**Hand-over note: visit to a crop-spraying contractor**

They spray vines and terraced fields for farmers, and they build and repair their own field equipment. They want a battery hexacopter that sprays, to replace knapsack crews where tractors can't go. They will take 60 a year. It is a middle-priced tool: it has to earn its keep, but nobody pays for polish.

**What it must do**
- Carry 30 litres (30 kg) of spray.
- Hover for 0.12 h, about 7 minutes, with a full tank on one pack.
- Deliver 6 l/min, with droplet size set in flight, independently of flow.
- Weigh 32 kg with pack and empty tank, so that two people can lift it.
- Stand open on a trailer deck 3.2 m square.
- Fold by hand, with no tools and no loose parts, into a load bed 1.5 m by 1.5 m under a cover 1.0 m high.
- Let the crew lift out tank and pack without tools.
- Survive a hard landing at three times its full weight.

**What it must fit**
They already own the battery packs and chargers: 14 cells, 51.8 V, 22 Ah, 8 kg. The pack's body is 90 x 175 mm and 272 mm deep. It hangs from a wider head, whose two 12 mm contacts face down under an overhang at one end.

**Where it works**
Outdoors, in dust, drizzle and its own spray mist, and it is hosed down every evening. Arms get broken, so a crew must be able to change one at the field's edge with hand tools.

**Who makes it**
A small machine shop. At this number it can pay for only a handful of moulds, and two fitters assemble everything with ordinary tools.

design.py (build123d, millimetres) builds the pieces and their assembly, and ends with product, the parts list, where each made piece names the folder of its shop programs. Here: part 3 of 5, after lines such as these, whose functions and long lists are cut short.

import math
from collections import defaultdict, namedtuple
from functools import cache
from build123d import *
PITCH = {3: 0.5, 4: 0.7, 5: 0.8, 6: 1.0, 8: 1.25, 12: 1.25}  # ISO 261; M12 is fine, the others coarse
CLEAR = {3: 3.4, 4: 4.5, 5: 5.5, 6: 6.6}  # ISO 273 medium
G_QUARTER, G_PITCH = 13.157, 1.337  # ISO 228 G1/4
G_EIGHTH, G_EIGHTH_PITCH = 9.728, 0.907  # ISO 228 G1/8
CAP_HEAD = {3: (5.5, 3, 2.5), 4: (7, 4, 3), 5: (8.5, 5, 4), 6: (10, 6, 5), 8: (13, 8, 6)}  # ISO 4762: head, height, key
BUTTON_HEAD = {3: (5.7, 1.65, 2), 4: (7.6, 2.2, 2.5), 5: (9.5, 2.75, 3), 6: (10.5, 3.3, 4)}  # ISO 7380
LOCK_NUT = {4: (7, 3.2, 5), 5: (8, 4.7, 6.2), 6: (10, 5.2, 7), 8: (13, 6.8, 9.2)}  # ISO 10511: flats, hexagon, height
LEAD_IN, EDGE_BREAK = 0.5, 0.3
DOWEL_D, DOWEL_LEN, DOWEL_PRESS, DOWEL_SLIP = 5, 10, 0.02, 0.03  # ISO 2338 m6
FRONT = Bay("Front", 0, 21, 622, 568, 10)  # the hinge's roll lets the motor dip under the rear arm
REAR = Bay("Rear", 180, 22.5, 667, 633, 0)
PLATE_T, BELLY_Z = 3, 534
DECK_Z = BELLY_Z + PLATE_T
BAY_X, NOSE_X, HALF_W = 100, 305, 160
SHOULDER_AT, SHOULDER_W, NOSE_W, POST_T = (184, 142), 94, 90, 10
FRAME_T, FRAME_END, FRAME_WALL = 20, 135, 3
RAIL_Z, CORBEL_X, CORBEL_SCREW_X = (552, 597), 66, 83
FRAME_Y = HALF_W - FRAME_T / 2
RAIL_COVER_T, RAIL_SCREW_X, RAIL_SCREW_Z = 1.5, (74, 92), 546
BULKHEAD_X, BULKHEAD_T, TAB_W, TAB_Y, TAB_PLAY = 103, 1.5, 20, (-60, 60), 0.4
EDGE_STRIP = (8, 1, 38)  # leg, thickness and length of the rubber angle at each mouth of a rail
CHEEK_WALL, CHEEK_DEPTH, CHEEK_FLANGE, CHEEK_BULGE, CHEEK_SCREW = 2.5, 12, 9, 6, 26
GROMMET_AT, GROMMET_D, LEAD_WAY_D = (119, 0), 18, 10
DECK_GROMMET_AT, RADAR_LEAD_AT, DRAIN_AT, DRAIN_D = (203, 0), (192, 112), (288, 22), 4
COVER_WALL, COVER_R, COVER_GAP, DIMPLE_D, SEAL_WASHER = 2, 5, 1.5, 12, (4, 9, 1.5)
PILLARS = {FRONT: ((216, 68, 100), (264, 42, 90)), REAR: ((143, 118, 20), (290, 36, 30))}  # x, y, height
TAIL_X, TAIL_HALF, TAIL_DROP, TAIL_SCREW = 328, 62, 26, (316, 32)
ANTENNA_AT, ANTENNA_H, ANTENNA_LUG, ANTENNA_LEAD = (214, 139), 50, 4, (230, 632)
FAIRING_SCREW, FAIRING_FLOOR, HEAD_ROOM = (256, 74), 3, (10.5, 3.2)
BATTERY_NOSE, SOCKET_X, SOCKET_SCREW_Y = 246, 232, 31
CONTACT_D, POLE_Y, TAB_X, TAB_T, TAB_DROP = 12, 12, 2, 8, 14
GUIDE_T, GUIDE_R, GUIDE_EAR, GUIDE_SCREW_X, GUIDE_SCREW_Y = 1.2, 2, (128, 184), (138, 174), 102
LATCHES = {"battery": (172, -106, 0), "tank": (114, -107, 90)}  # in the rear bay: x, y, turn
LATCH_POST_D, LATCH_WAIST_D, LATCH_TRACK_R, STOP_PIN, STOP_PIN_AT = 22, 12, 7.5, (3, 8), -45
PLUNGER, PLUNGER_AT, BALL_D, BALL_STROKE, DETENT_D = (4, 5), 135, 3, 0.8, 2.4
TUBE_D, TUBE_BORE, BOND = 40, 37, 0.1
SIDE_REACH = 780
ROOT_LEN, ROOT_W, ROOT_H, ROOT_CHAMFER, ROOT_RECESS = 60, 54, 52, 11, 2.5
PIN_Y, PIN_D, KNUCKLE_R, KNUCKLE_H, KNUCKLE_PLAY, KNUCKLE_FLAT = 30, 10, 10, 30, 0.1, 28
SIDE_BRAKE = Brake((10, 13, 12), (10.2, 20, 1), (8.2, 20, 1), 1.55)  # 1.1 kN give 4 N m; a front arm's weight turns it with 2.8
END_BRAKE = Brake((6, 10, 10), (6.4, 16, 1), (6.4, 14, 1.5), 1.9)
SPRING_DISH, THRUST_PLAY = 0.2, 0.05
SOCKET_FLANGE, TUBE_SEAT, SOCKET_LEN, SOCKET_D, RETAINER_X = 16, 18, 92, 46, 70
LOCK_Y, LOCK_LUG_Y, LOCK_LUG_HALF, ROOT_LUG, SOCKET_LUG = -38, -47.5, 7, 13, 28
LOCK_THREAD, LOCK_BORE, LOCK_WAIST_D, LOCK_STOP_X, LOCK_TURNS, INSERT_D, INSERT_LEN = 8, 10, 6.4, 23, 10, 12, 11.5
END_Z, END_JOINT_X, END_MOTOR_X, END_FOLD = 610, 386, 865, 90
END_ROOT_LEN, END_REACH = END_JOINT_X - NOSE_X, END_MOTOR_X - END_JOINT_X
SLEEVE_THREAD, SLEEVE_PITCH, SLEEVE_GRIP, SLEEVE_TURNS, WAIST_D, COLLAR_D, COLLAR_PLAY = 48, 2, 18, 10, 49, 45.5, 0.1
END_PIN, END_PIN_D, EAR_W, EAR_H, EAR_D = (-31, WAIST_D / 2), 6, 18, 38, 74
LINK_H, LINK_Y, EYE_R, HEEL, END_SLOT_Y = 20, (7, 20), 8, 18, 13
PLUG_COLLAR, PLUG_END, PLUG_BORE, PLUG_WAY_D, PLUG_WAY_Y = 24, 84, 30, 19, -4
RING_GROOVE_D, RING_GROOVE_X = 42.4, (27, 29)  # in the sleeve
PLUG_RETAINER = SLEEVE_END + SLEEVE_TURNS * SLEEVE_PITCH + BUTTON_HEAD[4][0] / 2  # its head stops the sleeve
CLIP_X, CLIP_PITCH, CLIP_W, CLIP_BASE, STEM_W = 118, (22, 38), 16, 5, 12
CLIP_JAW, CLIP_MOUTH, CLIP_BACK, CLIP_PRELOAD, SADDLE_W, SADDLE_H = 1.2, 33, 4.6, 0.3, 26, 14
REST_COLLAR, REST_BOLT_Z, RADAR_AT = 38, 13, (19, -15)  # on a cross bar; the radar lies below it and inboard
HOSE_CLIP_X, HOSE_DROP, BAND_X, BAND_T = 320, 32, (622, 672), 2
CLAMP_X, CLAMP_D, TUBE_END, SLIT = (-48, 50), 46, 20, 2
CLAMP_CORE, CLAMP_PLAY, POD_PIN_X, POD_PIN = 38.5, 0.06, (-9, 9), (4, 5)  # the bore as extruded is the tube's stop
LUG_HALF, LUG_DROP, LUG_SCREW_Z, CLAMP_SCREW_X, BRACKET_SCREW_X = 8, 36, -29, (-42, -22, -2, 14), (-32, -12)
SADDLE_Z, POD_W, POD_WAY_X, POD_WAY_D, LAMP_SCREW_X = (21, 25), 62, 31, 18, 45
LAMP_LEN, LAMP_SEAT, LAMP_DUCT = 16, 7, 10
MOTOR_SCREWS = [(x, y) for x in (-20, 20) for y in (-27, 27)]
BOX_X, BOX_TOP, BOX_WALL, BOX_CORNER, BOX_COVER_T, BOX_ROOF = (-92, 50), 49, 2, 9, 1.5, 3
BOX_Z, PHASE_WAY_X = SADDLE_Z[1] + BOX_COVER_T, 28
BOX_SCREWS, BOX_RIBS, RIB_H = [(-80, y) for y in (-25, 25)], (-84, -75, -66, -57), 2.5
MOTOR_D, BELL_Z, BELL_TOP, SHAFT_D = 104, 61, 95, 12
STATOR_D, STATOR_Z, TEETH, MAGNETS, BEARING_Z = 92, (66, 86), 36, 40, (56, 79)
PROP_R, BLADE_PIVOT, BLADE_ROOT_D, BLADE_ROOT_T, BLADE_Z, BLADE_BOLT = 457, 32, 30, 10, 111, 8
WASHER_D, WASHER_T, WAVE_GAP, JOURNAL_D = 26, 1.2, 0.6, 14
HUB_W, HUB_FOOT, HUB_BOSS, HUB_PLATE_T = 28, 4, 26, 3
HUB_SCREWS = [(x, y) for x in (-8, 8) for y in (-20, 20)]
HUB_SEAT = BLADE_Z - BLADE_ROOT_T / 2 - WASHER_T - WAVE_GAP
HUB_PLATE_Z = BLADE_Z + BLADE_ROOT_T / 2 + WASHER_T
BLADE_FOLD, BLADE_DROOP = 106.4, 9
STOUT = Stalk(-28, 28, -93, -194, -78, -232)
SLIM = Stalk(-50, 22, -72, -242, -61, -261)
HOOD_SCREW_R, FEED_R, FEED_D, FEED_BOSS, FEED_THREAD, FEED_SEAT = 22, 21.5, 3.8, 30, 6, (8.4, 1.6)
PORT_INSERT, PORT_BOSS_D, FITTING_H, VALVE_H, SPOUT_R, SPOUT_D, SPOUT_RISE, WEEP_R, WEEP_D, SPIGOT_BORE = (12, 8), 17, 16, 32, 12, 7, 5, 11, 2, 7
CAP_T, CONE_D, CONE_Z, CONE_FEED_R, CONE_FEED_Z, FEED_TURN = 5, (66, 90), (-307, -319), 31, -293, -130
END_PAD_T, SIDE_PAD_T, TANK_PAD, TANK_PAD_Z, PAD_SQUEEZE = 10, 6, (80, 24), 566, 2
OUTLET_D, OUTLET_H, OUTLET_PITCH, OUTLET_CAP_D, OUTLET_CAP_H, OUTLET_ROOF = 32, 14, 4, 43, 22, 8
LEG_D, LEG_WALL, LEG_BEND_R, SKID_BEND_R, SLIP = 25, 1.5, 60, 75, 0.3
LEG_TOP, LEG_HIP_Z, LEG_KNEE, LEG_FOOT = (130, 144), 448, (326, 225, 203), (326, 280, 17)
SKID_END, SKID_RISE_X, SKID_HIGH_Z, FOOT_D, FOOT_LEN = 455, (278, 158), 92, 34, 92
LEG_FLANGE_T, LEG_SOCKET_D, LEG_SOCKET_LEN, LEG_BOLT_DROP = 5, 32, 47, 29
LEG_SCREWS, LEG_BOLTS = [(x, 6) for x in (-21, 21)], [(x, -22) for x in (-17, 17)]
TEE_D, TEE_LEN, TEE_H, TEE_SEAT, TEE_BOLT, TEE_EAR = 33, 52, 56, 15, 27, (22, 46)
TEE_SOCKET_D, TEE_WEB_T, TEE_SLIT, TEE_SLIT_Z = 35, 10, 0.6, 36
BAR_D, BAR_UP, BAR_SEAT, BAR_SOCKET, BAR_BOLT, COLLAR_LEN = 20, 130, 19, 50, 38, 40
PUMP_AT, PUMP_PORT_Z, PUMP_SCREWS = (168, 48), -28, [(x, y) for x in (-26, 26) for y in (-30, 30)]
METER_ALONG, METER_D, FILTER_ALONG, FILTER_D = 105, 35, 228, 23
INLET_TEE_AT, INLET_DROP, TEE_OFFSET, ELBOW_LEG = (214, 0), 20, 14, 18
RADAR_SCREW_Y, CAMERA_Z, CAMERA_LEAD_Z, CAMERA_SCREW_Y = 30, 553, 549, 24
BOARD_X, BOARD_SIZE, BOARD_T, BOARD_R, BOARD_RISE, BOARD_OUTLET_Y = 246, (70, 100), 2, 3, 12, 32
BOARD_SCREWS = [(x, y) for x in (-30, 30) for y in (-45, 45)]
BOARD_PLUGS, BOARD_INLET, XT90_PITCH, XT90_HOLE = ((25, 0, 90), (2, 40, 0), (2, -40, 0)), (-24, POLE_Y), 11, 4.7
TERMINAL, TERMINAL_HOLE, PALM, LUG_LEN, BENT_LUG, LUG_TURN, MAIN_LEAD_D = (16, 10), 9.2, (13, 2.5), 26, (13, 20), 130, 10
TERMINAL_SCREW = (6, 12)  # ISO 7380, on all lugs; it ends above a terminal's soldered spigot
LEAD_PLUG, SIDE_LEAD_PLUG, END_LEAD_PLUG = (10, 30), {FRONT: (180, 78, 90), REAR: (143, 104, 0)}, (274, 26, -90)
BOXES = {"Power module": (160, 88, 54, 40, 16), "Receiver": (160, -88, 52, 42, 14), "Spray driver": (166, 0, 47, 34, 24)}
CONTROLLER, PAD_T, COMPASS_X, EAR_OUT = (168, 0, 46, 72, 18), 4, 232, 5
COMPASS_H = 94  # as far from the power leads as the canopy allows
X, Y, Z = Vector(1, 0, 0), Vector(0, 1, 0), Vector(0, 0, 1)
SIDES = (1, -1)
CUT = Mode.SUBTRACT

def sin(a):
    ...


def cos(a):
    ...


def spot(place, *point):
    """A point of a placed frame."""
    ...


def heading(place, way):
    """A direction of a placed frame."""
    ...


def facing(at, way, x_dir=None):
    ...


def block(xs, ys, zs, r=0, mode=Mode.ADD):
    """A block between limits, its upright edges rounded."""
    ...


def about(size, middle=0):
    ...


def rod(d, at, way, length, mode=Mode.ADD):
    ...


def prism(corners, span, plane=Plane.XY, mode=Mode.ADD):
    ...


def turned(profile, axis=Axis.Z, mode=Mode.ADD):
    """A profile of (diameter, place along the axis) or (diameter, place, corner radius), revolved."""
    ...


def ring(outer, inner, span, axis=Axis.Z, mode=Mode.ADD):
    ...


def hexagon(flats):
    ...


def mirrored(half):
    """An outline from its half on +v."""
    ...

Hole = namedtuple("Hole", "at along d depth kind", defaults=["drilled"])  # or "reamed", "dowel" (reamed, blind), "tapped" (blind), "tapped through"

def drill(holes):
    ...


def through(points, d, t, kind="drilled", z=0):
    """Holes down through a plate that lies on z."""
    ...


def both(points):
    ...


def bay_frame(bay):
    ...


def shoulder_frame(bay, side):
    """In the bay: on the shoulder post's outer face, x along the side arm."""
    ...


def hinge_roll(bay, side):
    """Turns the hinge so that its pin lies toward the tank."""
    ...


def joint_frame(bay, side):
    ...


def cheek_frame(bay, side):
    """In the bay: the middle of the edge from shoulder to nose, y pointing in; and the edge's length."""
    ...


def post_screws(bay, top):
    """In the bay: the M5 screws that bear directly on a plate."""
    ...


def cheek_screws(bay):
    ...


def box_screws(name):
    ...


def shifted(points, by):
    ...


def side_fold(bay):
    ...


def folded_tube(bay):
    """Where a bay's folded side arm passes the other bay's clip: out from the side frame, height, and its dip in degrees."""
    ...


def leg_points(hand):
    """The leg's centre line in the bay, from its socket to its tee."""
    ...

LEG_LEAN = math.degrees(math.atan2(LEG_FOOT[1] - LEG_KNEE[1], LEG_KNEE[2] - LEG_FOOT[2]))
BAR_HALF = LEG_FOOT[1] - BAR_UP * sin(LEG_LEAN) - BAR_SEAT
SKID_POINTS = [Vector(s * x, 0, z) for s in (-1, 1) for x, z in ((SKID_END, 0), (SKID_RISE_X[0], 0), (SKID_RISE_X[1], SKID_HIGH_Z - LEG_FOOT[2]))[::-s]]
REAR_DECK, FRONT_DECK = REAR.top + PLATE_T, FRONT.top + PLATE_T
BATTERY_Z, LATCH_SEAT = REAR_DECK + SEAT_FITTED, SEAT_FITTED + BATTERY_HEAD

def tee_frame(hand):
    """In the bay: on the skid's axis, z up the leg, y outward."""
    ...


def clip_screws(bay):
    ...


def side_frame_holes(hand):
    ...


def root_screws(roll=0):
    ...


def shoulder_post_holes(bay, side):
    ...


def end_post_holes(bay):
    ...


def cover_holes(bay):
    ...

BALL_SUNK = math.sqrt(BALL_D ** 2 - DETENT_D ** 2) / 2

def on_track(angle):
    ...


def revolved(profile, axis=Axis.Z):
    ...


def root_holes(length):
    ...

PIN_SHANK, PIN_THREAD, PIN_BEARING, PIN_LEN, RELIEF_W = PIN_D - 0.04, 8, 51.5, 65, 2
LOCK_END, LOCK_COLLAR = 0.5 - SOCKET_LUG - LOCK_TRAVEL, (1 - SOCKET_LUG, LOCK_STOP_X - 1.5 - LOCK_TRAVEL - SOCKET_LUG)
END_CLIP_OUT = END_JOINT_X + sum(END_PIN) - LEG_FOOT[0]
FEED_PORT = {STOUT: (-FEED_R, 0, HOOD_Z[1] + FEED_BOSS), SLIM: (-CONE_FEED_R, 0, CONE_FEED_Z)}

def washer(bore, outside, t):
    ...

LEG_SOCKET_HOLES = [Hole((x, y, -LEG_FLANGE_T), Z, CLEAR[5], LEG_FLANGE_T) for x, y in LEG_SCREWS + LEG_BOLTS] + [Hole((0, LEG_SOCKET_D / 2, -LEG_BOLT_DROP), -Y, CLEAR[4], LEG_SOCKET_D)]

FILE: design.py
def make_leg_socket():
    bore = LEG_D + 2 * BOND
    with BuildPart() as socket:
        block(about(54), (-29, LEG_SOCKET_D / 2 + 0.5), (-LEG_FLANGE_T, 0), 8)
        rod(LEG_SOCKET_D, (0, 0, 0), -Z, LEG_SOCKET_LEN)
        turned([(0, 0), (LEG_D - 2 * LEG_WALL, 0), (LEG_D - 2 * LEG_WALL, -LEG_FLANGE_T), (bore, -LEG_FLANGE_T), (bore, LEAD_IN - LEG_SOCKET_LEN), (bore + 2 * LEAD_IN, -LEG_SOCKET_LEN), (0, -LEG_SOCKET_LEN)], mode=CUT)
        drill(LEG_SOCKET_HOLES)
    return socket.part


def cross_hole(place, d):
    """An M4 clearance hole along the y of a frame that lies on a tube's axis."""
    return Hole(spot(place, 0, d / 2, 0), heading(place, -Y), CLEAR[4], d)


def leg_holes(hand):
    return [cross_hole(place, LEG_D) for place in (Pos(LEG_TOP[0], hand * LEG_TOP[1], BELLY_Z - LEG_BOLT_DROP), tee_frame(hand) * Pos(0, 0, TEE_BOLT), tee_frame(hand) * Pos(0, 0, BAR_UP) * Rot(0, 0, 90))]


def bent_tube(points, radius, holes):
    with BuildPart() as tube:
        with BuildLine() as path:
            FilletPolyline(*points, radius=radius)
        with BuildSketch(Plane(points[0], z_dir=points[1] - points[0])):
            Circle(LEG_D / 2)
            Circle(LEG_D / 2 - LEG_WALL, mode=CUT)
        sweep(path=path.line)
        drill(holes)
    return tube.part


def make_left_hand_leg():
    return bent_tube(leg_points(1), LEG_BEND_R, leg_holes(1))


def make_right_hand_leg():
    return bent_tube(leg_points(-1), LEG_BEND_R, leg_holes(-1))


SKID_HOLES = [cross_hole(Pos(s * LEG_FOOT[0], 0, 0) * Rot(LEG_LEAN, 0, 0), LEG_D) for s in SIDES]
CROSS_BAR_HOLES = [cross_hole(Pos(0, 0, s * z), BAR_D) for z in (BAR_HALF + BAR_SEAT - BAR_BOLT, REST_BOLT_Z) for s in SIDES]


def make_skid():
    return bent_tube(SKID_POINTS, SKID_BEND_R, SKID_HOLES)


def make_cross_bar():
    with BuildPart() as bar:
        ring(BAR_D, BAR_D - 2 * LEG_WALL, about(2 * BAR_HALF))
        drill(CROSS_BAR_HOLES)
    return bar.part


def bolt_boss(at, way, length):
    rod(10, Vector(at) - way * (length / 2), way, length)


def bolt_hole(at, way, length):
    rod(CLEAR[4], Vector(at) - way * (length / 2), way, length, CUT)


TEE_GRIP = TEE_D + 1


def make_skid_tee():
    """Webs tie the socket to the sleeve, and two through bolts shut its slit. In a hard landing the sleeve meets the ground under the leg."""
    (ear_x, ear_z), half = TEE_EAR, TEE_LEN / 2
    web = [(0, half), (TEE_D / 2 + 2, half), (TEE_BOLT + 2, ear_x - 1, 10), (ear_z - 5, ear_x + 6, 4), (ear_z + 6, ear_x + 6, 5)]
    with BuildPart() as tee:
        rod(TEE_D, (-half, 0, 0), X, TEE_LEN)
        turned([(0, 0), (TEE_D - 3, 0), (TEE_SOCKET_D, 9), (TEE_SOCKET_D, TEE_H), (0, TEE_H)])
        prism([(c[1], c[0], *c[2:]) for c in mirrored(web)], about(TEE_WEB_T), Plane.XZ)
        bolt_boss((0, 0, 0), Y, TEE_GRIP)
        rod(LEG_D + SLIP, (-half, 0, 0), X, TEE_LEN, CUT)
        rod(LEG_D + SLIP, (0, 0, TEE_SEAT), Z, TEE_H, CUT)
        block(about(2 * TEE_LEN), about(TEE_SLIT), (TEE_SLIT_Z, TEE_H), mode=CUT)
        for z in (0, TEE_BOLT):
            bolt_hole((0, 0, z), Y, TEE_SOCKET_D)
        for s in SIDES:
            rod(10, (0, s * TEE_GRIP / 2, TEE_BOLT), Y * s, 2, CUT)
            bolt_hole((s * ear_x, 0, ear_z), Y, TEE_WEB_T)
    return tee.part


BAR_WAY = Vector(0, -cos(LEG_LEAN), sin(LEG_LEAN))


def make_bar_tee():
    with BuildPart() as tee:
        rod(TEE_D - 2, (0, 0, -COLLAR_LEN / 2), Z, COLLAR_LEN)
        rod(BAR_D + 6, (0, 0, 0), BAR_WAY, BAR_SOCKET)
        for at in (0, BAR_BOLT):
            bolt_boss(BAR_WAY * at, X, TEE_GRIP)
        rod(LEG_D + SLIP, (0, 0, -COLLAR_LEN), Z, 2 * COLLAR_LEN, CUT)
        rod(BAR_D + SLIP, BAR_WAY * BAR_SEAT, BAR_WAY, BAR_SOCKET, CUT)
        for at in (0, BAR_BOLT):
            bolt_hole(BAR_WAY * at, X, TEE_GRIP)
    return tee.part


def make_skid_foot():
    return washer(LEG_D, FOOT_D, FOOT_LEN)


def make_tube_plug():
    bore = LEG_D - 2 * LEG_WALL + 0.6
    return revolved([(0, 3), (LEG_D + 2, 3), (LEG_D + 5, 0), (bore, 0), (bore, -12), (bore - 4, -12), (bore - 4, 0), (0, 0)])


# ---------------------------------------------------------------- plumbing, bought
def make_pump_body():
    """It hangs by its foot, head first; the ports point along x."""
    with BuildPart() as pump:
        block(about(64), about(72), (-4, 0), 6)
        block(about(54), about(48), (-44, -4), 12)
        turned([(0, -44), (58, -44), (58, -78), (52, -82), (8.1, -82), (8.1, -60), (0, -60)])
        rod(14, (-42, 0, PUMP_PORT_Z), X, 84)
        rod(8, (-42, 0, PUMP_PORT_Z), X, 84, CUT)
        drill(through(PUMP_SCREWS, CLEAR[3], 4, z=-4))
    return pump.part


def make_pump_rotor():
    return revolved([(0, -60), (8, -60), (8, -83), (52, -83), (52, -106), (46, -110), (0, -110)])


def push_in_tee(branch, screw):
    """With a mounting eye; the 8 mm run lies along y, the branch points down."""
    with BuildPart() as tee:
        block((-TEE_OFFSET, 6), about(12), (-4, 0), 4)
        rod(15, (-TEE_OFFSET, -21, -8), Y, 42)
        rod(14, (-TEE_OFFSET, 0, -8), -Z, 8)
        rod(branch + 6, (-TEE_OFFSET, 0, -16), -Z, 12)
        rod(8, (-TEE_OFFSET, -21, -8), Y, 42, CUT)
        rod(7.5, (-TEE_OFFSET, 0, -8), -Z, 8, CUT)
        rod(branch, (-TEE_OFFSET, 0, -16), -Z, 12, CUT)
        drill(through([(0, 0)], CLEAR[screw], 4, z=-4))
    return tee.part


def make_inlet_tee():
    return push_in_tee(12, 4)


def make_hose_tee():
    return push_in_tee(8, 3)


def make_pump_elbow():
    """Its stem plugs into the pump along -z; the hose leaves along x."""
    with BuildPart() as elbow:
        turned([(0, -12), (8, -12), (8, 0), (13, 0), (13, ELBOW_LEG), (0, ELBOW_LEG)])
        rod(14, (-7, 0, ELBOW_LEG), X, ELBOW_LEG + 7)
        rod(6, (0, 0, -12), Z, ELBOW_LEG + 12, CUT)
        rod(8, (-4, 0, ELBOW_LEG), X, ELBOW_LEG + 4, CUT)
    return elbow.part


def make_drip_valve():
    """Its stem plugs into an atomizer's fitting, so the hose stays full. A full tank presses on it with 0.06 bar."""
    return revolved([(5, -12), (8, -12), (8, 0), (14, 0), (14, VALVE_H), (8, VALVE_H), (8, 18), (5, 18)])


def make_flow_meter():
    return revolved([(G_QUARTER, -20), (28, -20), (METER_D, -16), (METER_D, 16), (28, 20), (G_QUARTER, 20), (G_QUARTER, 10), (9, 10), (9, -10), (G_QUARTER, -10)])


def make_brass_fitting():
    with BuildPart() as fitting:
        prism(hexagon(24), (0, 12))
        turned([(0, -8), (G_QUARTER, -8), (G_QUARTER, 12), (23, 12), (23, 26), (17, 26), (17, 28), (22, 28), (22, 31), (0, 31)])
        turned([(0, -8), (9, -8), (9, 14), (12, 14), (12, 31), (0, 31)], mode=CUT)
    return fitting.part


def make_line_filter():
    return revolved([(12, -24), (21, -24), (21, -21), (17, -21), (17, -19), (FILTER_D, -19), (FILTER_D, 8), (18, 12), (18, 21), (20, 21), (20, 24), (12, 24)])


def leg_strap(d):
    """A cable tie round the leg and a part of diameter d that lies against it along x."""
    with BuildPart() as strap:
        with BuildSketch():
            for grow, mode in ((1.2, Mode.ADD), (0, CUT)):
                a, b, gap = LEG_D / 2 + grow, d / 2 + grow, (LEG_D + d) / 2
                lean = math.degrees(math.acos((a - b) / gap))
                Circle(a, mode=mode)
                with Locations((gap, 0)):
                    Circle(b, mode=mode)
                Polygon(*mirrored([(gap + b * cos(lean), b * sin(lean)), (a * cos(lean), a * sin(lean))]), align=None, mode=mode)
        extrude(amount=3.8, both=True)
    return strap.part


def make_outlet_elbow():
    with BuildPart() as elbow:
        prism(hexagon(17), (0, 5))
        turned([(0, -OUTLET_ROOF), (G_QUARTER, -OUTLET_ROOF), (G_QUARTER, 5), (16, 5), (16, 24), (0, 24)])
        rod(18, (-8, 0, 20), X, 36)
        rod(9, (0, 0, -OUTLET_ROOF), Z, 20 + OUTLET_ROOF, CUT)
        rod(12, (-5, 0, 20), X, 33, CUT)
    return elbow.part


def make_feed_fitting():
    """Round outside; a key turns it by the hexagon in its bore."""
    with BuildPart() as fitting:
        turned([(0, -FEED_THREAD), (G_EIGHTH, -FEED_THREAD), (G_EIGHTH, 0), (14, 0), (14, FITTING_H - 3), (11, FITTING_H - 3), (11, FITTING_H - 2), (14, FITTING_H - 2), (14, FITTING_H), (8, FITTING_H), (8, 3), (0, 3)])
        prism(hexagon(5), (-FEED_THREAD, 3), mode=CUT)
    return fitting.part


def make_hose_clip():
    with BuildPart() as clip:
        ring(TUBE_D + 3, TUBE_D, about(5), Axis.X)
        block(about(12), about(14), (-HOSE_DROP - 7, -TUBE_D / 2 - 0.5), 2)
        rod(8.4, (-6, 0, -HOSE_DROP), X, 12, CUT)
    return clip.part


def make_arm_band():
    return washer(TUBE_D, TUBE_D + 2 * BAND_T, BAND_X[1] - BAND_X[0])


# ---------------------------------------------------------------- electronics
def make_power_board():
    with BuildPart() as board:
        block(about(BOARD_SIZE[0]), about(BOARD_SIZE[1]), (0, BOARD_T), BOARD_R)
        drill(through(BOARD_SCREWS, 3.2, BOARD_T) + through(both([BOARD_INLET]), TERMINAL_HOLE, BOARD_T))
        drill(through([(x + at * cos(turn), y + at * sin(turn)) for x, y, turn in BOARD_PLUGS for at in about(XT90_PITCH)], XT90_HOLE, BOARD_T))
    return board.part

def make_arm_plug():
    """An XT90 socket with the arm's plug in it; the cut corners key it and lie at minus."""
    with BuildPart() as plug:
        for grow, span in ((0, (0, 16)), (-0.8, (16, 26))):
            prism(mirrored([(-11 - grow, 2.4 + grow), (-8 - grow, 5.4 + grow), (11 + grow, 5.4 + grow)]), span)
        for x in about(XT90_PITCH):
            rod(XT90_HOLE - 0.2, (x, 0, 0), -Z, BOARD_T + 1.5)
    return plug.part


def make_board_terminal():
    (d, high), spigot = TERMINAL, TERMINAL_HOLE - 0.2
    return revolved([(6, high), (d, high), (d, 0), (spigot, 0), (spigot, -BOARD_T - 1), (6, -BOARD_T - 1)])


def cable_lug(bent):
    """Its palm lies on z = 0; the barrel runs along x, or stands upright."""
    (wide, t), d = PALM, MAIN_LEAD_D
    with BuildPart() as lug:
        prism(mirrored([(-wide / 2, wide / 2, 6), (6, wide / 2), (BENT_LUG[0] + 1, d / 2 - 1)]), (0, t))
        start, way, length = (Vector(BENT_LUG[0], 0, 0), Z, BENT_LUG[1]) if bent else (Vector(10, 0, d / 2 + 0.1), X, LUG_LEN - 10)
        rod(d, start, way, length)
        rod(d - 3, start + way * 5, way, length, CUT)
        rod(CLEAR[6], (0, 0, 0), Z, t, CUT)
    return lug.part


def make_lead_plug():
    """A keyed, sealed plug and socket in line along x, on an adhesive foot at z = 0."""
    d, length = LEAD_PLUG
    with BuildPart() as plug:
        block((-length / 2, -2), about(d), (-3, 0), 1)
        rod(d - 1, (-length / 2, 0, -d / 2 - 1), X, length)
        rod(d + 1, (0, 0, -d / 2 - 1), X, 8)
    return plug.part


def eared_box(name):
    _, _, length, width, high = BOXES[name]
    with BuildPart() as box:
        block(about(length), about(width), (0, high), 3)
        chamfer(box.edges().group_by(Axis.Z)[-1], 1)
        block(about(length + 4 * EAR_OUT), about(12), (0, 3), 3)
        drill(through([(s * (length / 2 + EAR_OUT), 0) for s in SIDES], CLEAR[3], 3))
    return box.part


def make_flight_controller():
    _, _, length, width, high = CONTROLLER
    with BuildPart() as box:
        block(about(length), about(width), (0, high), 4)
        chamfer(box.edges().group_by(Axis.Z)[-1], 1.5)
        block(about(6, length / 2), about(width - 16), (4, 12), mode=CUT)
    return box.part


def make_damping_pad():
    with BuildPart() as pad:
        block(about(CONTROLLER[2] - 2), about(CONTROLLER[3] - 2), (0, PAD_T), 4)
    return pad.part


def make_satellite_compass():
    return revolved([(0, 0), (28, 0), (28, 3), (8, 5), (8, COMPASS_H - 16), (46, COMPASS_H - 14), (46, COMPASS_H - 4), (38, COMPASS_H), (0, COMPASS_H)])


def make_antenna():
    with BuildPart() as antenna:
        prism(hexagon(8), (0, 6))
        turned([(0, -4), (6.35, -4), (6.35, 12), (5, ANTENNA_H - 1), (3, ANTENNA_H), (0, ANTENNA_H)])
    return antenna.part


def make_height_radar():
    with BuildPart() as radar:
        block(about(52), about(48), (-20, 0), 6)
        chamfer(radar.edges().group_by(Axis.Z)[0], 3)
        block(about(44), about(2 * RADAR_SCREW_Y + 10), (-3, 0), 5)
        drill(through(both([(0, RADAR_SCREW_Y)]), CLEAR[3], 3, z=-3))
    return radar.part


def make_nose_camera():
    """Camera and obstacle radar in one case; it looks along z."""
    with BuildPart() as camera:
        block(about(36), about(38), (0, 17), 5)
        chamfer(camera.edges().group_by(Axis.Z)[-1], 2)
        block(about(12, -8), about(2 * CAMERA_SCREW_Y + 10), (0, 3), 4)
        turned([(0, 17), (16, 17), (16, 21), (12, 21), (10, 20), (0, 20)])
        drill(through(both([(-8, CAMERA_SCREW_Y)]), CLEAR[3], 3))
    return camera.part


def make_grommet():
    d = GROMMET_D
    return revolved([(d - 4, -2), (d + 4, -2), (d + 4, 0), (d, 0), (d, PLATE_T), (d + 2, PLATE_T), (d, PLATE_T + 2), (d - 4, PLATE_T + 2)])


def make_edge_strip():
    """Covers the cut edges of bulkhead and rail cover where the leads turn into a rail."""
    leg, t, length = EDGE_STRIP
    with BuildPart() as strip:
        prism([(0, 0), (0, t - leg), (t, t - leg), (t, t, t), (t - leg, t), (t - leg, 0)], about(length))
    return strip.part


def make_cable_bush(hole):
    return revolved([(hole - 3, 1.5), (hole + 4, 1.5), (hole + 4, 0), (hole + 0.3, 0), (hole + 0.3, -5), (hole - 1, -6), (hole - 3, -6)])


# ---------------------------------------------------------------- standard parts
def make_screw(standard, d, length):
    with BuildPart() as screw:
        if standard == "TAPPING":
            turned([(0, -length), (0.6, -length), (d, 2.3 - length), (d, 0), (5.5, 0), (5.5, 1.4), (3.6, 2.4), (0, 2.4)])
            for a, b in ((3, 0.8), (0.8, 3)):
                block(about(a), about(b), (1.1, 2.4), mode=CUT)
        else:
            head, high, key = (CAP_HEAD if standard == "ISO4762" else BUTTON_HEAD)[d]
            crown = [(head, 0.9 * high), (0.9 * head, high)] if standard == "ISO4762" else [(head, 0.15 * high), (0.9 * head, 0.4 * high), (0.45 * head, high)]
            turned([(0, -length), (0.77 * d, -length), (d, 0.12 * d - length), (d, 0), (head, 0), *crown, (0, high)])
            prism(hexagon(key), (0.45 * high, high), mode=CUT)
    return screw.part


def make_lock_nut(d):
    flats, body, high = LOCK_NUT[d]
    with BuildPart() as nut:
        prism(hexagon(flats), (0, body))
        turned([(0, body), (0.94 * flats, body), (0.8 * flats, high), (0, high)])
        rod(d, (0, 0, 0), Z, high, CUT)
    return nut.part


def make_dowel(d, length):
    c = d / 10
    return revolved([(0, 0), (d - 2 * c, 0), (d, c), (d, length - c), (d - 2 * c, length), (0, length)])


def make_set_screw(d, length):
    with BuildPart() as screw:
        turned([(0, -length), (0.77 * d, -length), (d, 0.12 * d - length), (d, 0), (0, 0)])
        prism(hexagon(d / 2), (-d / 2, 0), mode=CUT)
    return screw.part


def make_pillar(high):
    with BuildPart() as pillar:
        prism(hexagon(7), (0, high))
        rod(4, (0, 0, 0), Z, 9, CUT)
        rod(4, (0, 0, high), -Z, 9, CUT)
    return pillar.part


def make_o_ring(bore, cord):
    with BuildPart() as seal:
        Torus((bore + cord) / 2, cord / 2)
    return seal.part


# ---------------------------------------------------------------- layout, in the order of assembly
PLACES, BODIES, FASTENERS = defaultdict(list), {"frame": []}, {}
ORDER, JOINS, JOINTS, STOPS, COUPLES, FOLLOWERS, DRIVES, BENDS, CABLES = [], [], [], [], [], [], [], [], []
FLIP, ALONG_X = Rot(180, 0, 0), Rot(0, 90, 0)
SCREW_KINDS = {"Cap": "ISO4762", "Button": "ISO7380", "Bolt": "ISO4762", "Cross": "ISO7380", "Cover": "ISO7380", "Blade": "ISO4762", "Set": "ISO4026", "Terminal": "ISO7380"}


def listed(v):
    return [round(c, 5) for c in v]


def copy_of(piece, place, body):
    PLACES[piece].append(place)
    BODIES.setdefault(body, []).append(name := f"{piece}-{len(PLACES[piece])}")
    return name


def step(names, way, travel):
    ORDER.append({"put": names, "from": listed(way), "travel": travel})


def fit(piece, place, way, travel, body="frame", join=None):
    """One copy, which comes from a direction of its own frame; join: (other copy, kind)."""
    name = copy_of(piece, place, body)
    step([name], heading(place, way), travel)
    if join:
        JOINS.append([name, *join])
    return name


def as_group(name, first, way, travel):
    """The steps from number first on are built aside, and go in as one."""
    ORDER[first:] = [{"group": name, "steps": ORDER[first:]}]
    step(["@" + name], way, travel)


def screws(kind, d, length, frame, points, way, body="frame", singly=False):
    """Parallel screws whose heads bear at points of a frame, and face that way."""
    if kind == "Tapping":
        piece, bought = f"Tapping screw {d}x{length}", ("TAPPING", d, length)
    else:
        piece = {"Bolt": "Bolt M{}x{}", "Cross": "Cross bolt M{}x{}", "Cover": "Cover screw M{}x{}, nylon patch", "Blade": "Pivot bolt M{}x{} A4-80, thread lock"}.get(kind, kind + " screw M{}x{}, thread lock").format(d, length)
        bought = (SCREW_KINDS[kind], d, length)
    FASTENERS[piece] = bought
    names = [copy_of(piece, frame * facing(p, way), body) for p in points]
    for batch in [[name] for name in names] if singly else [names]:
        step(batch, heading(frame, way), length + 2)
    return names


def bolt(kind, d, length, frame, middle, way, grip, body="frame"):
    """A through bolt and its lock nut."""
    screws(kind, d, length, frame, [Vector(middle) + way * (grip / 2)], way, body)
    fit(f"Lock nut M{d}", frame * facing(Vector(middle) - way * (grip / 2), -way), Z, length - grip + 2, body)


def dowels(frame, holes, into):
    for h in (h for h in holes if h.kind == "dowel"):
        fit("Dowel", frame * facing(Vector(h.at) + h.along * (h.depth - 0.3), -h.along), Z, DOWEL_LEN, join=(into, "press"))


def tie(piece, place, held, body="frame"):
    ORDER.append({"put": [name := copy_of(piece, place, body)], "in_place": "tied"})
    JOINS.extend([name, other, "tie"] for other in held)


def level(points, z):
    return [(x, y, z) for x, y in points]


def joint(name, kind, on, moves, place, axis, **more):
    JOINTS.append({"name": name, "type": kind, "on": on, "moves": moves, "at": listed(place.position), "axis": listed(heading(place, axis)), **more})


def stop(name, at, *between):
    STOPS.append({"joint": name, "at": at, "between": list(between)})


def cable(d, finish, *stretches):
    """A cable or hose through stretches of (body, frame, points); a point may have its direction as a fourth member."""
    run = [(body, spot(frame, *p[:3]), heading(frame, p[3]) if len(p) > 3 else None) for body, frame, points in stretches for p in points]
    legs = [(b[1] - a[1]).normalized() for a, b in zip(run, run[1:])]
    ways = [legs[0], *(a + b for a, b in zip(legs, legs[1:])), legs[-1]]
    CABLES.append({"d": d, "finish": finish, "through": [[body, listed(at), listed((way if given is None else given).normalized())] for (body, at, given), way in zip(run, ways)]})


WORLD, AFT = Location(), bay_frame(REAR)
CORNERS = [(bay, side) for bay in (FRONT, REAR) for side in SIDES]
# side: in the bay, 0 for a fore or aft arm; hand: 1 turns anticlockwise from above; azimuth: of the blades as they stand; stow: where they point for folding
Arm = namedtuple("Arm", "name bay side hand azimuth stow")
ARMS = [Arm("fore", FRONT, 0, 1, 10, 180), Arm("aft", REAR, 0, -1, -120, 0), Arm("front right", FRONT, -1, -1, -30, 56), Arm("front left", FRONT, 1, -1, -80, -56),
        Arm("rear right", REAR, 1, 1, -78, 67), Arm("rear left", REAR, -1, 1, 172, -67)]


def leg_frame(along, bay=FRONT):
    """On the slanting part of a right leg: z up the leg, x to its upper side."""
    _, hip, knee, _ = leg_points(-1 if bay == FRONT else 1)
    up = (hip - knee).normalized()
    return bay_frame(bay) * facing(hip - up * along, up, Y.cross(up))


BAR_Z = spot(tee_frame(1), 0, 0, BAR_UP).Z
RADAR = AFT * Pos(LEG_FOOT[0] + RADAR_AT[1], 0, BAR_Z - RADAR_AT[0])


def end_rest_frame(bay):
    return bay_frame(bay) * facing((LEG_FOOT[0], 0, BAR_Z), -Y, -Z)


def landing_side(near):
    first, legs = len(ORDER), {}
    place = Pos(0, near * LEG_FOOT[1], LEG_FOOT[2]) * Rot(0, 0, 90 - 90 * near)
    skid = fit("Skid", place, Z, 40)
    for bay, side in ((FRONT, near), (REAR, -near)):
        tee, end = bay_frame(bay) * tee_frame(side), bay_frame(bay) * Pos(SKID_END, side * LEG_FOOT[1], LEG_FOOT[2]) * ALONG_X
        fit("Skid tee", tee, X * side, 160)
        bolt("Cross", 4, 40, tee, (0, 0, 0), Y, TEE_GRIP)
        fit("Skid foot", end * FLIP, -Z, FOOT_LEN + 5, join=(skid, "glue"))
        fit("Tube plug", end, Z, 15, join=(skid, "press"))
        inner = len(ORDER)
        legs[bay] = fit("Left-hand leg" if side > 0 else "Right-hand leg", bay_frame(bay), Z, 40)
        fit("Bar tee", tee * Pos(0, 0, BAR_UP), -Z, BAR_UP + 20)
        bolt("Cross", 4, 40, tee, (0, 0, BAR_UP), X * side, TEE_GRIP)
        as_group(f"leg {legs[bay]}", inner, heading(tee, Z), TEE_H)
        bolt("Cross", 4, 40, tee, (0, 0, TEE_BOLT), Y, TEE_GRIP)
        for s in SIDES:
            bolt("Cross", 4, 16, tee, (s * TEE_EAR[0], 0, TEE_EAR[1]), Y, TEE_WEB_T)
    if near > 0:
        as_group("left skid and legs", first, Y, BAR_SOCKET)
    return legs


def landing_gear():
    """The sockets are screwed on first; the gear is built aside, and the frame is set on it."""
    sockets = [bay_frame(bay) * Pos(LEG_TOP[0], side * LEG_TOP[1], BELLY_Z) * Rot(0, 0, 90 - 90 * side) for bay, side in CORNERS]
    for socket in sockets:
        fit("Leg socket", socket, -Z, 20)
        screws("Button", 5, 16, socket, level(LEG_SCREWS, -LEG_FLANGE_T), -Z)
        for x, y in LEG_BOLTS:
            bolt("Button", 5, 16, socket, (x, y, (PLATE_T - LEG_FLANGE_T) / 2), -Z, PLATE_T + LEG_FLANGE_T)
    first = len(ORDER)
    legs = landing_side(-1)
    for bay, s in zip((FRONT, REAR), SIDES):
        fit("Cross bar", facing((s * LEG_FOOT[0], 0, BAR_Z), Y, Z), Z, BAR_SOCKET)
        fit("End arm rest", end_rest_frame(bay), Z * -s, BAR_HALF + REST_COLLAR)
        bolt("Cross", 4, 40, end_rest_frame(bay), (0, 0, REST_BOLT_Z), Y, TEE_GRIP)
    landing_side(1)
    for bay, side in CORNERS:
        bolt("Cross", 4, 40, bay_frame(bay) * tee_frame(side) * Pos(0, 0, BAR_UP), BAR_WAY * BAR_BOLT, X * side, TEE_GRIP)
    as_group("landing gear", first, -Z, LEG_SOCKET_LEN)
    for socket in sockets:
        bolt("Cross", 4, 40, socket, (0, 0, -LEG_BOLT_DROP), Y, LEG_SOCKET_D)
    return legs


def arm_frames(arm):
    """The level frame at the joint face, the hinge's, and the pod's."""
    if arm.side:
        face, roll, reach = joint_frame(arm.bay, arm.side), hinge_roll(arm.bay, arm.side), SIDE_REACH
    else:
        face, roll, reach = Pos(END_JOINT_X, 0, END_Z), Rot(-90, 0, 0), END_REACH
    face = bay_frame(arm.bay) * face
    return face, face * roll, face * Pos(reach, 0, 0)


BOARD_Z = BELLY_Z + BOARD_RISE


def floor_screws(bay, k, sides=SIDES):
    """Into the shoulder posts (0), the end post (1) or the side frames (2)."""
    x, y = post_screws(bay, False)[2 * k]
    screws("Button", 5, 12, bay_frame(bay), [(x, s * y, BELLY_Z) for s in sides], -Z)


def floor(bay):
    first, frame = len(ORDER), bay_frame(bay)
    plate = fit(f"{bay.name} bottom plate", frame * Pos(0, 0, BELLY_Z), Z, 20)
    for x, y in shifted(BOARD_SCREWS, (BOARD_X, 0)):
        fit("Board standoff", frame * Pos(x, y, BELLY_Z), -Z, BOARD_RISE + 2, join=(plate, "press"))
    as_group(f"{bay.name.lower()} floor", first, -Z, 20)


def centre_frame():
    """Each rail and post is set on its dowels and screwed fast before the next."""
    floor(FRONT)
    for side, name in zip(SIDES, ("Left", "Right")):
        first, inner, place = len(ORDER), HALF_W - FRAME_T, Pos(0, side * FRAME_Y, 0)
        dowels(place, side_frame_holes(side), fit(f"{name} side frame", place, Z, 20))
        lid = fit("Rail cover", facing((0, side * inner, 0), Y * -side, X * side), Z, 10)
        fit("Tank side pad", facing((0, side * (inner - RAIL_COVER_T), TANK_PAD_Z), Y * -side, X), Z, 10, join=(lid, "glue"))
        screws("Button", 3, 8, WORLD, [(s * x, side * (inner - RAIL_COVER_T), RAIL_SCREW_Z) for x in RAIL_SCREW_X for s in SIDES], Y * -side)
        as_group(f"{name.lower()} rail", first, Z, 20)
        floor_screws(FRONT, 2, [side])
    floor(REAR)
    floor_screws(REAR, 2)
    roots = {}
    for arm in ARMS:
        bay, side, first, hinge = arm.bay, arm.side, len(ORDER), arm_frames(arm)[1]
        if side:
            piece, place, holes = ("Rear" if bay == REAR else "Left" if side > 0 else "Right") + " shoulder post", shoulder_frame(bay, side), shoulder_post_holes(bay, side)
        else:
            piece, place, holes = "Nose post" if bay == FRONT else "Tail post", Pos(NOSE_X, 0, 0), end_post_holes(bay)
        post = fit(piece, bay_frame(bay) * place, Z, 20)
        dowels(bay_frame(bay) * place, holes, post)
        if arm == ARMS[0]:
            fit(f"Cable bush {LEAD_WAY_D}", facing((NOSE_X - POST_T, 0, CAMERA_LEAD_Z), -X), Z, 10, join=(post, "press"))
        inner, (piece, length) = len(ORDER), ("Side root", ROOT_LEN) if side else ("End root", END_ROOT_LEN)
        roots[arm] = fit(piece, hinge, X, 20)
        dowels(hinge, root_holes(length), roots[arm])
        as_group(f"{arm.name} root", inner, heading(hinge, X), 20)
        screws("Cap", 5, 20, hinge, [(-length - POST_T, y, z) for y, z in root_screws()], -X)
        as_group(f"{arm.name} post", first, Z, 140)
        floor_screws(bay, 0 if side else 1, [side] if side else SIDES)
    return roots


def board_lug(bay, pole):
    return bay_frame(bay) * Pos(BOARD_X + BOARD_INLET[0], pole * POLE_Y, BOARD_Z + BOARD_T + TERMINAL[1]) * Rot(0, 0, LUG_TURN if bay == FRONT else 0)


def socket_lug(bay, pole):
    """The lugs of both bays lie back to back on the socket's tab."""
    return AFT * facing((SOCKET_X + TAB_X, pole * (POLE_Y + TAB_T / 2 + PALM[1]), BATTERY_Z - TAB_DROP), Y * (pole if bay == REAR else -pole), -Z)


def lead_plug_frame(arm):
    (x, y, turn), s = SIDE_LEAD_PLUG[arm.bay] if arm.side else END_LEAD_PLUG, arm.side or 1
    return bay_frame(arm.bay) * Pos(x, s * y, arm.bay.top) * Rot(0, 0, s * turn)


def boards():
    """The main leads and the thin ones are drawn through the rails now, while the bays are open from above."""
    fit("Grommet", Pos(*GROMMET_AT, BELLY_Z), -Z, 8, join=("Front bottom plate-1", "snap"))
    fit(f"Cable bush {LEAD_WAY_D}", AFT * Pos(*RADAR_LEAD_AT, DECK_Z), Z, 10, join=("Rear bottom plate-1", "press"))
    fit(f"Pillar {INLET_DROP}", Pos(*INLET_TEE_AT, BELLY_Z - INLET_DROP), -Z, 10)
    screws("Button", 4, 10, WORLD, [(*INLET_TEE_AT, DECK_Z)], Z)
    fit("Spray driver", Pos(*BOXES["Spray driver"][:2], DECK_Z), Z, 20)
    screws("Button", 3, 6, WORLD, level(box_screws("Spray driver"), DECK_Z + 3), Z)
    for bay in (FRONT, REAR):
        first, top = len(ORDER), bay_frame(bay) * Pos(BOARD_X, 0, BOARD_Z + BOARD_T)
        board = fit("Power board", top * Pos(0, 0, -BOARD_T), Z, 20)
        for x, y, turn in BOARD_PLUGS:
            fit("Arm plug", top * Pos(x, y, 0) * Rot(0, 0, turn), Z, 10, join=(board, "solder"))
        for x, y in both([BOARD_INLET]):
            fit("Board terminal", top * Pos(x, y, 0), Z, 10, join=(board, "solder"))
        as_group(f"{bay.name.lower()} board", first, Z, 20)
        screws("Button", 3, 6, top, level(BOARD_SCREWS, 0), Z)
        for pole in SIDES:
            fit("Cable lug" if bay == FRONT else "Angled cable lug", board_lug(bay, pole), Z, 10)
            screws("Terminal", *TERMINAL_SCREW, board_lug(bay, pole), [(0, 0, PALM[1])], Z)


def latch_frame(name):
    x, y, turn = LATCHES[name]
    return AFT * Pos(x, y, REAR_DECK) * Rot(0, 0, turn)


def latch_post(name):
    first, foot = len(ORDER), latch_frame(name)
    post = fit("Latch post", foot, Z, 10)
    fit("Stop pin", foot * Pos(*on_track(STOP_PIN_AT), LATCH_SEAT - PLUNGER[1]), Z, 10, join=(post, "press"))
    seat = foot * Pos(*on_track(PLUNGER_AT), LATCH_SEAT)
    case = copy_of("Plunger case", seat, "frame")
    step([case, copy_of("Plunger ball", seat * Pos(0, 0, -BALL_SUNK), f"{name} latch ball")], Z, 10)
    JOINS.append([case, post, "press"])
    as_group(f"{name} latch post", first, Z, 10)
    screws("Button", 5, 12, foot, [(0, 0, -PLATE_T)], -Z)


def decks():
    for bay in (FRONT, REAR):
        frame = bay_frame(bay)
        wall = fit(f"{bay.name} bulkhead", frame * Location(Plane.YZ.offset(BULKHEAD_X)), Y, 140, join=(f"{bay.name} bottom plate-1", "glue"))  # bedded in sealant
        fit("Tank end pad", frame * facing((BULKHEAD_X, 0, TANK_PAD_Z), -X, Y), Z, 20, join=(wall, "glue"))
        for s in SIDES:
            fit("Edge strip", frame * facing((BULKHEAD_X + BULKHEAD_T, s * (HALF_W - FRAME_T), sum(RAIL_Z) / 2), Z * s, X), X, 10, join=(wall, "glue"))
        first, deck = len(ORDER), bay.top + PLATE_T
        plate = fit(f"{bay.name} top plate", frame * Pos(0, 0, bay.top), Z, 30)
        for x, y, high in PILLARS[bay]:
            for s in SIDES:
                fit(f"Pillar {high}", frame * Pos(x, s * y, deck), Z, 10)
            screws("Button", 4, 10, frame, level(both([(x, y)]), bay.top), -Z)
        if bay == FRONT:
            fit("Grommet", Pos(*DECK_GROMMET_AT, deck) * FLIP, -Z, 8, join=(plate, "snap"))  # filled with sealant round its leads
        else:
            for name in LATCHES:
                latch_post(name)
            fit("Battery seat", frame * Pos(0, 0, deck), Z, 10, join=(plate, "glue"))
            fit("Battery socket", frame * Pos(SOCKET_X, 0, BATTERY_Z), Z, 30)
            for x, y in both([(SOCKET_X, SOCKET_SCREW_Y)]):
                fit("Shoulder screw, thread lock", frame * Pos(x, y, deck), Z, 16)
        for arm in (a for a in ARMS if a.bay == bay):
            fit("Lead plug", lead_plug_frame(arm), -Z, 10, join=(plate, "glue"))
        as_group(f"{bay.name.lower()} deck", first, Z, 30)
        screws("Button", 5, 12, frame, level(post_screws(bay, True), deck), Z)
    for pole in SIDES:
        for bay in (FRONT, REAR):
            ORDER.append({"put": [copy_of("Cable lug", socket_lug(bay, pole), "frame")], "path": [[0, 0, -20], [-90, -160 * pole, 0]]})  # through the cheek's opening
        screws("Terminal", *TERMINAL_SCREW, socket_lug(REAR, pole), [(0, 0, PALM[1])], Z)
    fit("Battery guide", AFT, -Z, 140)
    screws("Button", 3, 6, AFT, level(both([(x, GUIDE_SCREW_Y) for x in GUIDE_SCREW_X]), BELLY_Z - GUIDE_T), -Z)


def cheeks():
    """They go in from outside once the arms are plugged in."""
    for bay in (FRONT, REAR):
        frame = bay_frame(bay)
        for side, turn in zip(SIDES, (WORLD, Pos(0, 0, DECK_Z + bay.top) * Rot(0, 180, 0))):
            fit(f"{bay.name} cheek", frame * cheek_frame(bay, side)[0] * turn, -Y, 2 * CHEEK_DEPTH)
        for z, way in ((BELLY_Z, -Z), (bay.top + PLATE_T, Z)):
            screws("Tapping", 2.9, 9.5, frame, level(cheek_screws(bay), z), way)
    fit("Tail fairing", AFT, X, 40)
    screws("Tapping", 2.9, 9.5, AFT, level(both([TAIL_SCREW]), REAR_DECK), Z)


def cover(piece, bay):
    """The canopy is sealed all round. The rear cover is open to the battery's well; there the seat seals the deck."""
    first, frame = len(ORDER), bay_frame(bay)
    shell = fit(piece, frame, Z, 120)
    if bay == FRONT:
        fit("Canopy seal", frame, -Z, 10, join=(shell, "glue"))
        as_group("canopy", first, Z, 120)
    for hole in cover_holes(bay):
        fit("Sealing washer", frame * Pos(hole.at), Z, 20)
    screws("Cover", 4, 10, frame, [Vector(hole.at) + Z * (0.85 * SEAL_WASHER[2]) for hole in cover_holes(bay)], Z)  # a liquid locker would crack ASA


def avionics_and_covers():
    pad = fit("Damping pad", Pos(*CONTROLLER[:2], FRONT_DECK), Z, 20, join=("Front top plate-1", "glue"))
    fit("Flight controller", Pos(*CONTROLLER[:2], FRONT_DECK + PAD_T), Z, 20, join=(pad, "glue"))
    for name in ("Power module", "Receiver"):
        fit(name, Pos(*BOXES[name][:2], FRONT_DECK), Z, 30)
        screws("Button", 3, 6, WORLD, level(box_screws(name), FRONT_DECK + 3), Z)
    fit("Satellite compass", Pos(COMPASS_X, 0, FRONT_DECK), Z, 30, join=("Front top plate-1", "glue"))
    fit("Nose fairing", WORLD, Z, 90)  # bedded in peelable sealant
    screws("Button", 3, 6, WORLD, level(both([FAIRING_SCREW]), FRONT_DECK + FAIRING_FLOOR), Z)
    cover("Canopy", FRONT)
    for s in SIDES:
        fit("Antenna", Pos(ANTENNA_AT[0], s * ANTENNA_AT[1], FRONT_DECK + ANTENNA_LUG), Z, 10, join=("Nose fairing-1", "glue"))


def stowed(arm):
    """Joint values with which both blades trail toward the arm's stow direction."""
    turn = (arm.stow - 90 - arm.azimuth + 180) % 360 - 180
    way = 1 if abs(turn) <= 90 else -1
    turn = turn if way > 0 else (turn + 360) % 360 - 180
    return {f"{arm.name} rotor": turn, f"{arm.name} blade 1": 85 * way, f"{arm.name} blade 2": -85 * way}


def unlocked(arm):
    return {f"{arm.name} lock.turn": 360 * (LOCK_TURNS if arm.side else SLEEVE_TURNS), **stowed(arm)}


def lock_joint(lock, body, place, axis, pitch, turns, threaded, brake, ends):
    """A lock turns and slides on its arm, captive between two ends; its thread runs in the root, so it draws the hinge shut."""
    joint(lock, "turn-slide", body, lock, place, axis, range={"slide": [0, pitch * turns], "turn": [0, 360 * turns]}, holds_by=brake)
    COUPLES.append({"follows": f"{lock}.slide", "drive": f"{lock}.turn", "ratio": pitch / 360, "between": threaded})
    for at, end in zip((0, pitch * turns), ends):
        stop(f"{lock}.slide", at, threaded[0], end)


def arm_clip(jaws, tube):
    BENDS.append([fit("Arm clip", jaws, Y, 20), tube])
    screws("Tapping", 2.9, 9.5, jaws, [(0, CLIP_JAW - CLIP_BACK - TUBE_D / 2, 0)], Y)


def brake_nut(kind, brake, d, ear):
    """On the outside of the lining's ear: the disc spring, and the nut that sets the brake."""
    fit(f"{kind} disc spring", ear, Z, 15)
    fit(f"Lock nut M{d}", ear * Pos(0, 0, brake.spring[2] + SPRING_DISH), Z, 15)


def side_arm(arm, root):
    face, hinge, _ = arm_frames(arm)
    insert = fit("Thread insert, thread lock", hinge * facing((-LEAD_IN, LOCK_Y, 0), -X), -Z, INSERT_LEN + 2)
    body, lock, fold, first = f"{arm.name} arm", f"{arm.name} lock", f"{arm.name} fold", len(ORDER)
    pin, knob = hinge * Pos(0, PIN_Y, 0), hinge * facing((SOCKET_LUG, LOCK_Y, 0), X)
    socket = fit("Side socket", hinge, X, 20, body)
    fit("Hinge bush", pin * Pos(0, 0, -KNUCKLE_H / 2), Z, 45, body, (socket, "press"))
    lining = fit("Side friction washer", pin * Pos(0, 0, -KNUCKLE_H / 2) * FLIP, Z, 15, body, (socket, "glue"))
    tube = fit("Side tube", hinge * Rot(180 + arm.side * FRONT.roll if arm.bay == FRONT else 0, 0, 0), X, SOCKET_LEN, body, (socket, "glue"))
    screws("Button", 3, 6, hinge, [(RETAINER_X, -SOCKET_D / 2, 0)], -Y, body)
    fit("Hose clip", face * Pos(HOSE_CLIP_X, 0, 0), X, SIDE_REACH, body, (tube, "clamp"))
    fit("Arm band", face * Pos(BAND_X[0], 0, 0) * ALONG_X, Z, 200, body, (tube, "glue"))
    as_group(body, first, heading(hinge, X), 40)
    fit("Side thrust bush", pin * Pos(0, 0, KNUCKLE_H / 2), Z, 15)
    fit("Hinge pin", pin * Pos(0, 0, KNUCKLE_H / 2 + SIDE_BRAKE.bush[2]), Z, PIN_LEN + 2)
    brake_nut("Side", SIDE_BRAKE, PIN_THREAD, pin * Pos(0, 0, -ROOT_H / 2) * FLIP)
    first = len(ORDER)
    screw = fit("Lock screw", knob, Z, 10, lock)
    brake = fit("Knob O-ring", knob * Pos(0, 0, sum(LOCK_COLLAR) / 2), -Z, -LOCK_END, lock)
    as_group(lock, first, heading(knob, Z), 2 - LOCK_END)
    keeper, = screws("Button", 3, 6, hinge, [(LOCK_STOP_X, LOCK_LUG_Y, 0)], -Y, body)
    other = REAR if arm.bay == FRONT else FRONT
    seat = bay_frame(arm.bay) * Pos(-CLIP_X, arm.side * HALF_W, 0) * Rot(0, 0, 90 - 90 * arm.side)
    rest = fit(f"{other.name} arm rest", seat, Y, 20)
    screws("Button", 3, 8, seat, [(x, CLIP_BASE, z) for x, z in clip_screws(other)], Y)
    out, z, dip = folded_tube(arm.bay)
    arm_clip(seat * Pos(0, out, z) * Rot(0, -arm.side * dip, 0), tube)
    after = unlocked(arm)
    if arm.bay == REAR:  # the front arm of that side folds first
        ahead = next(a for a in ARMS if a.bay == FRONT and a.side == -arm.side)
        after = {**unlocked(ahead), f"{ahead.name} fold": side_fold(FRONT), **after}
    joint(fold, "hinge", "frame", body, pin, Z, range=[0, side_fold(arm.bay)], after=after, holds_by=[lining, root])
    lock_joint(lock, body, knob, Z, PITCH[LOCK_THREAD], LOCK_TURNS, [screw, insert], [brake, socket], [socket, keeper])
    stop(fold, 0, socket, root)
    stop(fold, side_fold(arm.bay), tube, rest)
    return tube


def end_arm(arm, root):
    _, hinge, _ = arm_frames(arm)
    body, lock, fold, first = f"{arm.name} arm", f"{arm.name} lock", f"{arm.name} fold", len(ORDER)
    pin = hinge * Pos(*END_PIN, 0)
    plug = fit("End plug", hinge, X, 20, body)
    lining = fit("End friction washer", pin * Pos(0, 0, -LINK_H / 2) * FLIP, Z, 15, body, (plug, "glue"))
    tube = fit("End tube", hinge, X, PLUG_END, body, (plug, "glue"))
    as_group(body, first, heading(hinge, X), 45)
    fit("End thrust bush", pin * Pos(0, 0, LINK_H / 2), Z, 15)
    screws("Bolt", END_PIN_D, 50, pin, [(0, 0, LINK_H / 2 + END_BRAKE.bush[2])], Z)
    brake_nut("End", END_BRAKE, END_PIN_D, pin * Pos(0, 0, -EAR_H / 2) * FLIP)
    first = len(ORDER)
    sleeve = fit("Lock sleeve", hinge, X, 20, lock)
    brake = fit("Sleeve O-ring", hinge * Pos(sum(RING_GROOVE_X) / 2, 0, 0) * ALONG_X, -Z, 55, lock)
    as_group(lock, first, heading(hinge, X), END_REACH + 50)
    retainer, = screws("Button", 4, 6, hinge, [(PLUG_RETAINER, -TUBE_D / 2, 0)], -Y, body)
    arm_clip(end_rest_frame(arm.bay) * Pos(0, END_CLIP_OUT, 0), tube)
    joint(fold, "hinge", "frame", body, pin, Z, range=[0, END_FOLD], after=unlocked(arm), holds_by=[lining, root])
    lock_joint(lock, body, hinge, X, SLEEVE_PITCH, SLEEVE_TURNS, [sleeve, root], [brake, tube], [plug, retainer])
    stop(fold, 0, plug, root)
    stop(fold, END_FOLD, plug, root)
    return tube

def motor_pod(arm, tube):
    pod, body, rotor = arm_frames(arm)[2], f"{arm.name} arm", f"{arm.name} rotor"
    fit("Pod clamp", pod, X, 80, body, (tube, "clamp"))
    for s in SIDES:  # they stand in the tube's holes, which sets the rotor upright and keeps the pod on
        screws("Set", *POD_PIN, pod, [(x, s * CLAMP_D / 2, 0) for x in POD_PIN_X], Y * s, body)
    screws("Cap", 4, 16, pod, [(x, -LUG_HALF, LUG_SCREW_Z) for x in CLAMP_SCREW_X], -Y, body)
    first = len(ORDER)
    housing = fit("ESC housing", pod, Z, 20, body)
    fit("ESC", pod * Pos(0, 0, BOX_TOP - BOX_ROOF), -Z, 30, body, (housing, "glue"))  # potted
    fit(f"Cable bush {POD_WAY_D}", pod * Pos(PHASE_WAY_X, 0, BOX_TOP - BOX_ROOF) * FLIP, Z, 30, body, (housing, "press"))
    inner = len(ORDER)
    lid = fit("ESC cover", pod * Pos(0, 0, SADDLE_Z[1]), -Z, 10, body)
    fit(f"Cable bush {POD_WAY_D}", pod * Pos(POD_WAY_X, 0, BOX_Z), Z, 10, body, (lid, "press"))
    as_group(f"{arm.name} controller cover", inner, -Z, 10)
    screws("Button", 3, 8, pod, level(BOX_SCREWS, SADDLE_Z[1]), -Z, body)
    as_group(f"{arm.name} controller", first, Z, 20)
    first, hub = len(ORDER), Pos(pod.position) * Rot(0, 0, arm.azimuth)
    stator, winding = copy_of("Motor stator", pod, body), copy_of("Motor winding", pod, body)
    step([stator, winding], Z, 20)
    JOINS.append([winding, stator, "glue"])  # impregnated with varnish
    inner = []
    for z, way in zip(BEARING_Z, (-Z, Z)):
        outer = copy_of("Bearing outer ring", pod * Pos(0, 0, z), body)
        inner.append(copy_of("Bearing inner ring", pod * Pos(0, 0, z), rotor))
        step([outer, inner[-1]], way, 20)
        JOINS.append([outer, stator, "press"])
    bell = fit("Motor rotor", hub, Z, 40, rotor)
    JOINS.extend([race, bell, "press"] for race in inner)
    fit("Shaft screw, thread lock", pod * Pos(0, 0, BEARING_Z[0]) * FLIP, Z, 20, rotor)
    as_group(f"{arm.name} motor", first, Z, 20)
    screws("Cap", 4, 35, pod, level(MOTOR_SCREWS, SADDLE_Z[0]), -Z, body)
    first, end = len(ORDER), pod * Pos(CLAMP_X[1], 0, 0)
    lens = fit("Lamp lens", end, X, 20, body)
    fit("Lamp module", end * Pos(LAMP_SEAT, 0, 0), -X, 25, body, (lens, "glue"))
    as_group(f"{arm.name} lamp", first, heading(pod, X), 15)
    for s in SIDES:
        screws("Button", 3, 6, pod, [(LAMP_SCREW_X, s * CLAMP_D / 2, 0)], Y * s, body)
    joint(rotor, "hinge", body, rotor, pod * Pos(0, 0, BELL_Z), Z)
    DRIVES.append({"joint": rotor, "by": [stator, bell], "rated": 5.5, "peak": 9.5, "speed": 4500 * 6})


def propeller(arm):
    rotor, frame = f"{arm.name} rotor", Pos(arm_frames(arm)[2].position) * Rot(0, 0, arm.azimuth)
    hub = fit("Propeller hub", frame, Z, 20, rotor)
    screws("Cap", 4, 10, frame, level(HUB_SCREWS, BELL_TOP + HUB_FOOT), Z, rotor)
    for k in (1, 2):
        name, pivot = f"{arm.name} blade {k}", frame * Rot(0, 0, 180 * (k - 1)) * Pos(BLADE_PIVOT, 0, 0)
        fit("Blade wave washer", pivot * Pos(0, 0, HUB_SEAT), Z, 20, rotor)
        fit("Blade washer", pivot * Pos(0, 0, HUB_SEAT + WAVE_GAP), Z, 20, rotor)
        wing = fit("Propeller blade CCW" if arm.hand > 0 else "Propeller blade CW", pivot * Pos(0, 0, BLADE_Z), Z, 20, name)
        friction = fit("Blade washer", pivot * Pos(0, 0, HUB_PLATE_Z - WASHER_T), Z, 20, rotor)
        joint(name, "hinge", rotor, name, pivot * Pos(0, 0, BLADE_Z), Z, range=[-BLADE_FOLD, BLADE_FOLD], holds_by=[friction, wing])
        for s in SIDES:
            stop(name, s * BLADE_FOLD, wing, hub)
    fit("Hub plate", frame * Pos(0, 0, HUB_PLATE_Z), Z, 20, rotor)
    screws("Blade", BLADE_BOLT, 20, frame, [(s * BLADE_PIVOT, 0, HUB_PLATE_Z + HUB_PLATE_T) for s in SIDES], Z, rotor)


def atomizer_frames(arm):
    """The stalk's kind and frame, and the seat of its hose fitting."""
    stalk = STOUT if arm.bay == REAR else SLIM
    frame = arm_frames(arm)[2] * Pos(stalk.x, 0, 0)
    head = frame if stalk == STOUT else frame * Rot(0, 0, arm.side * FEED_TURN)
    return stalk, frame, head, head * Pos(FEED_PORT[stalk])
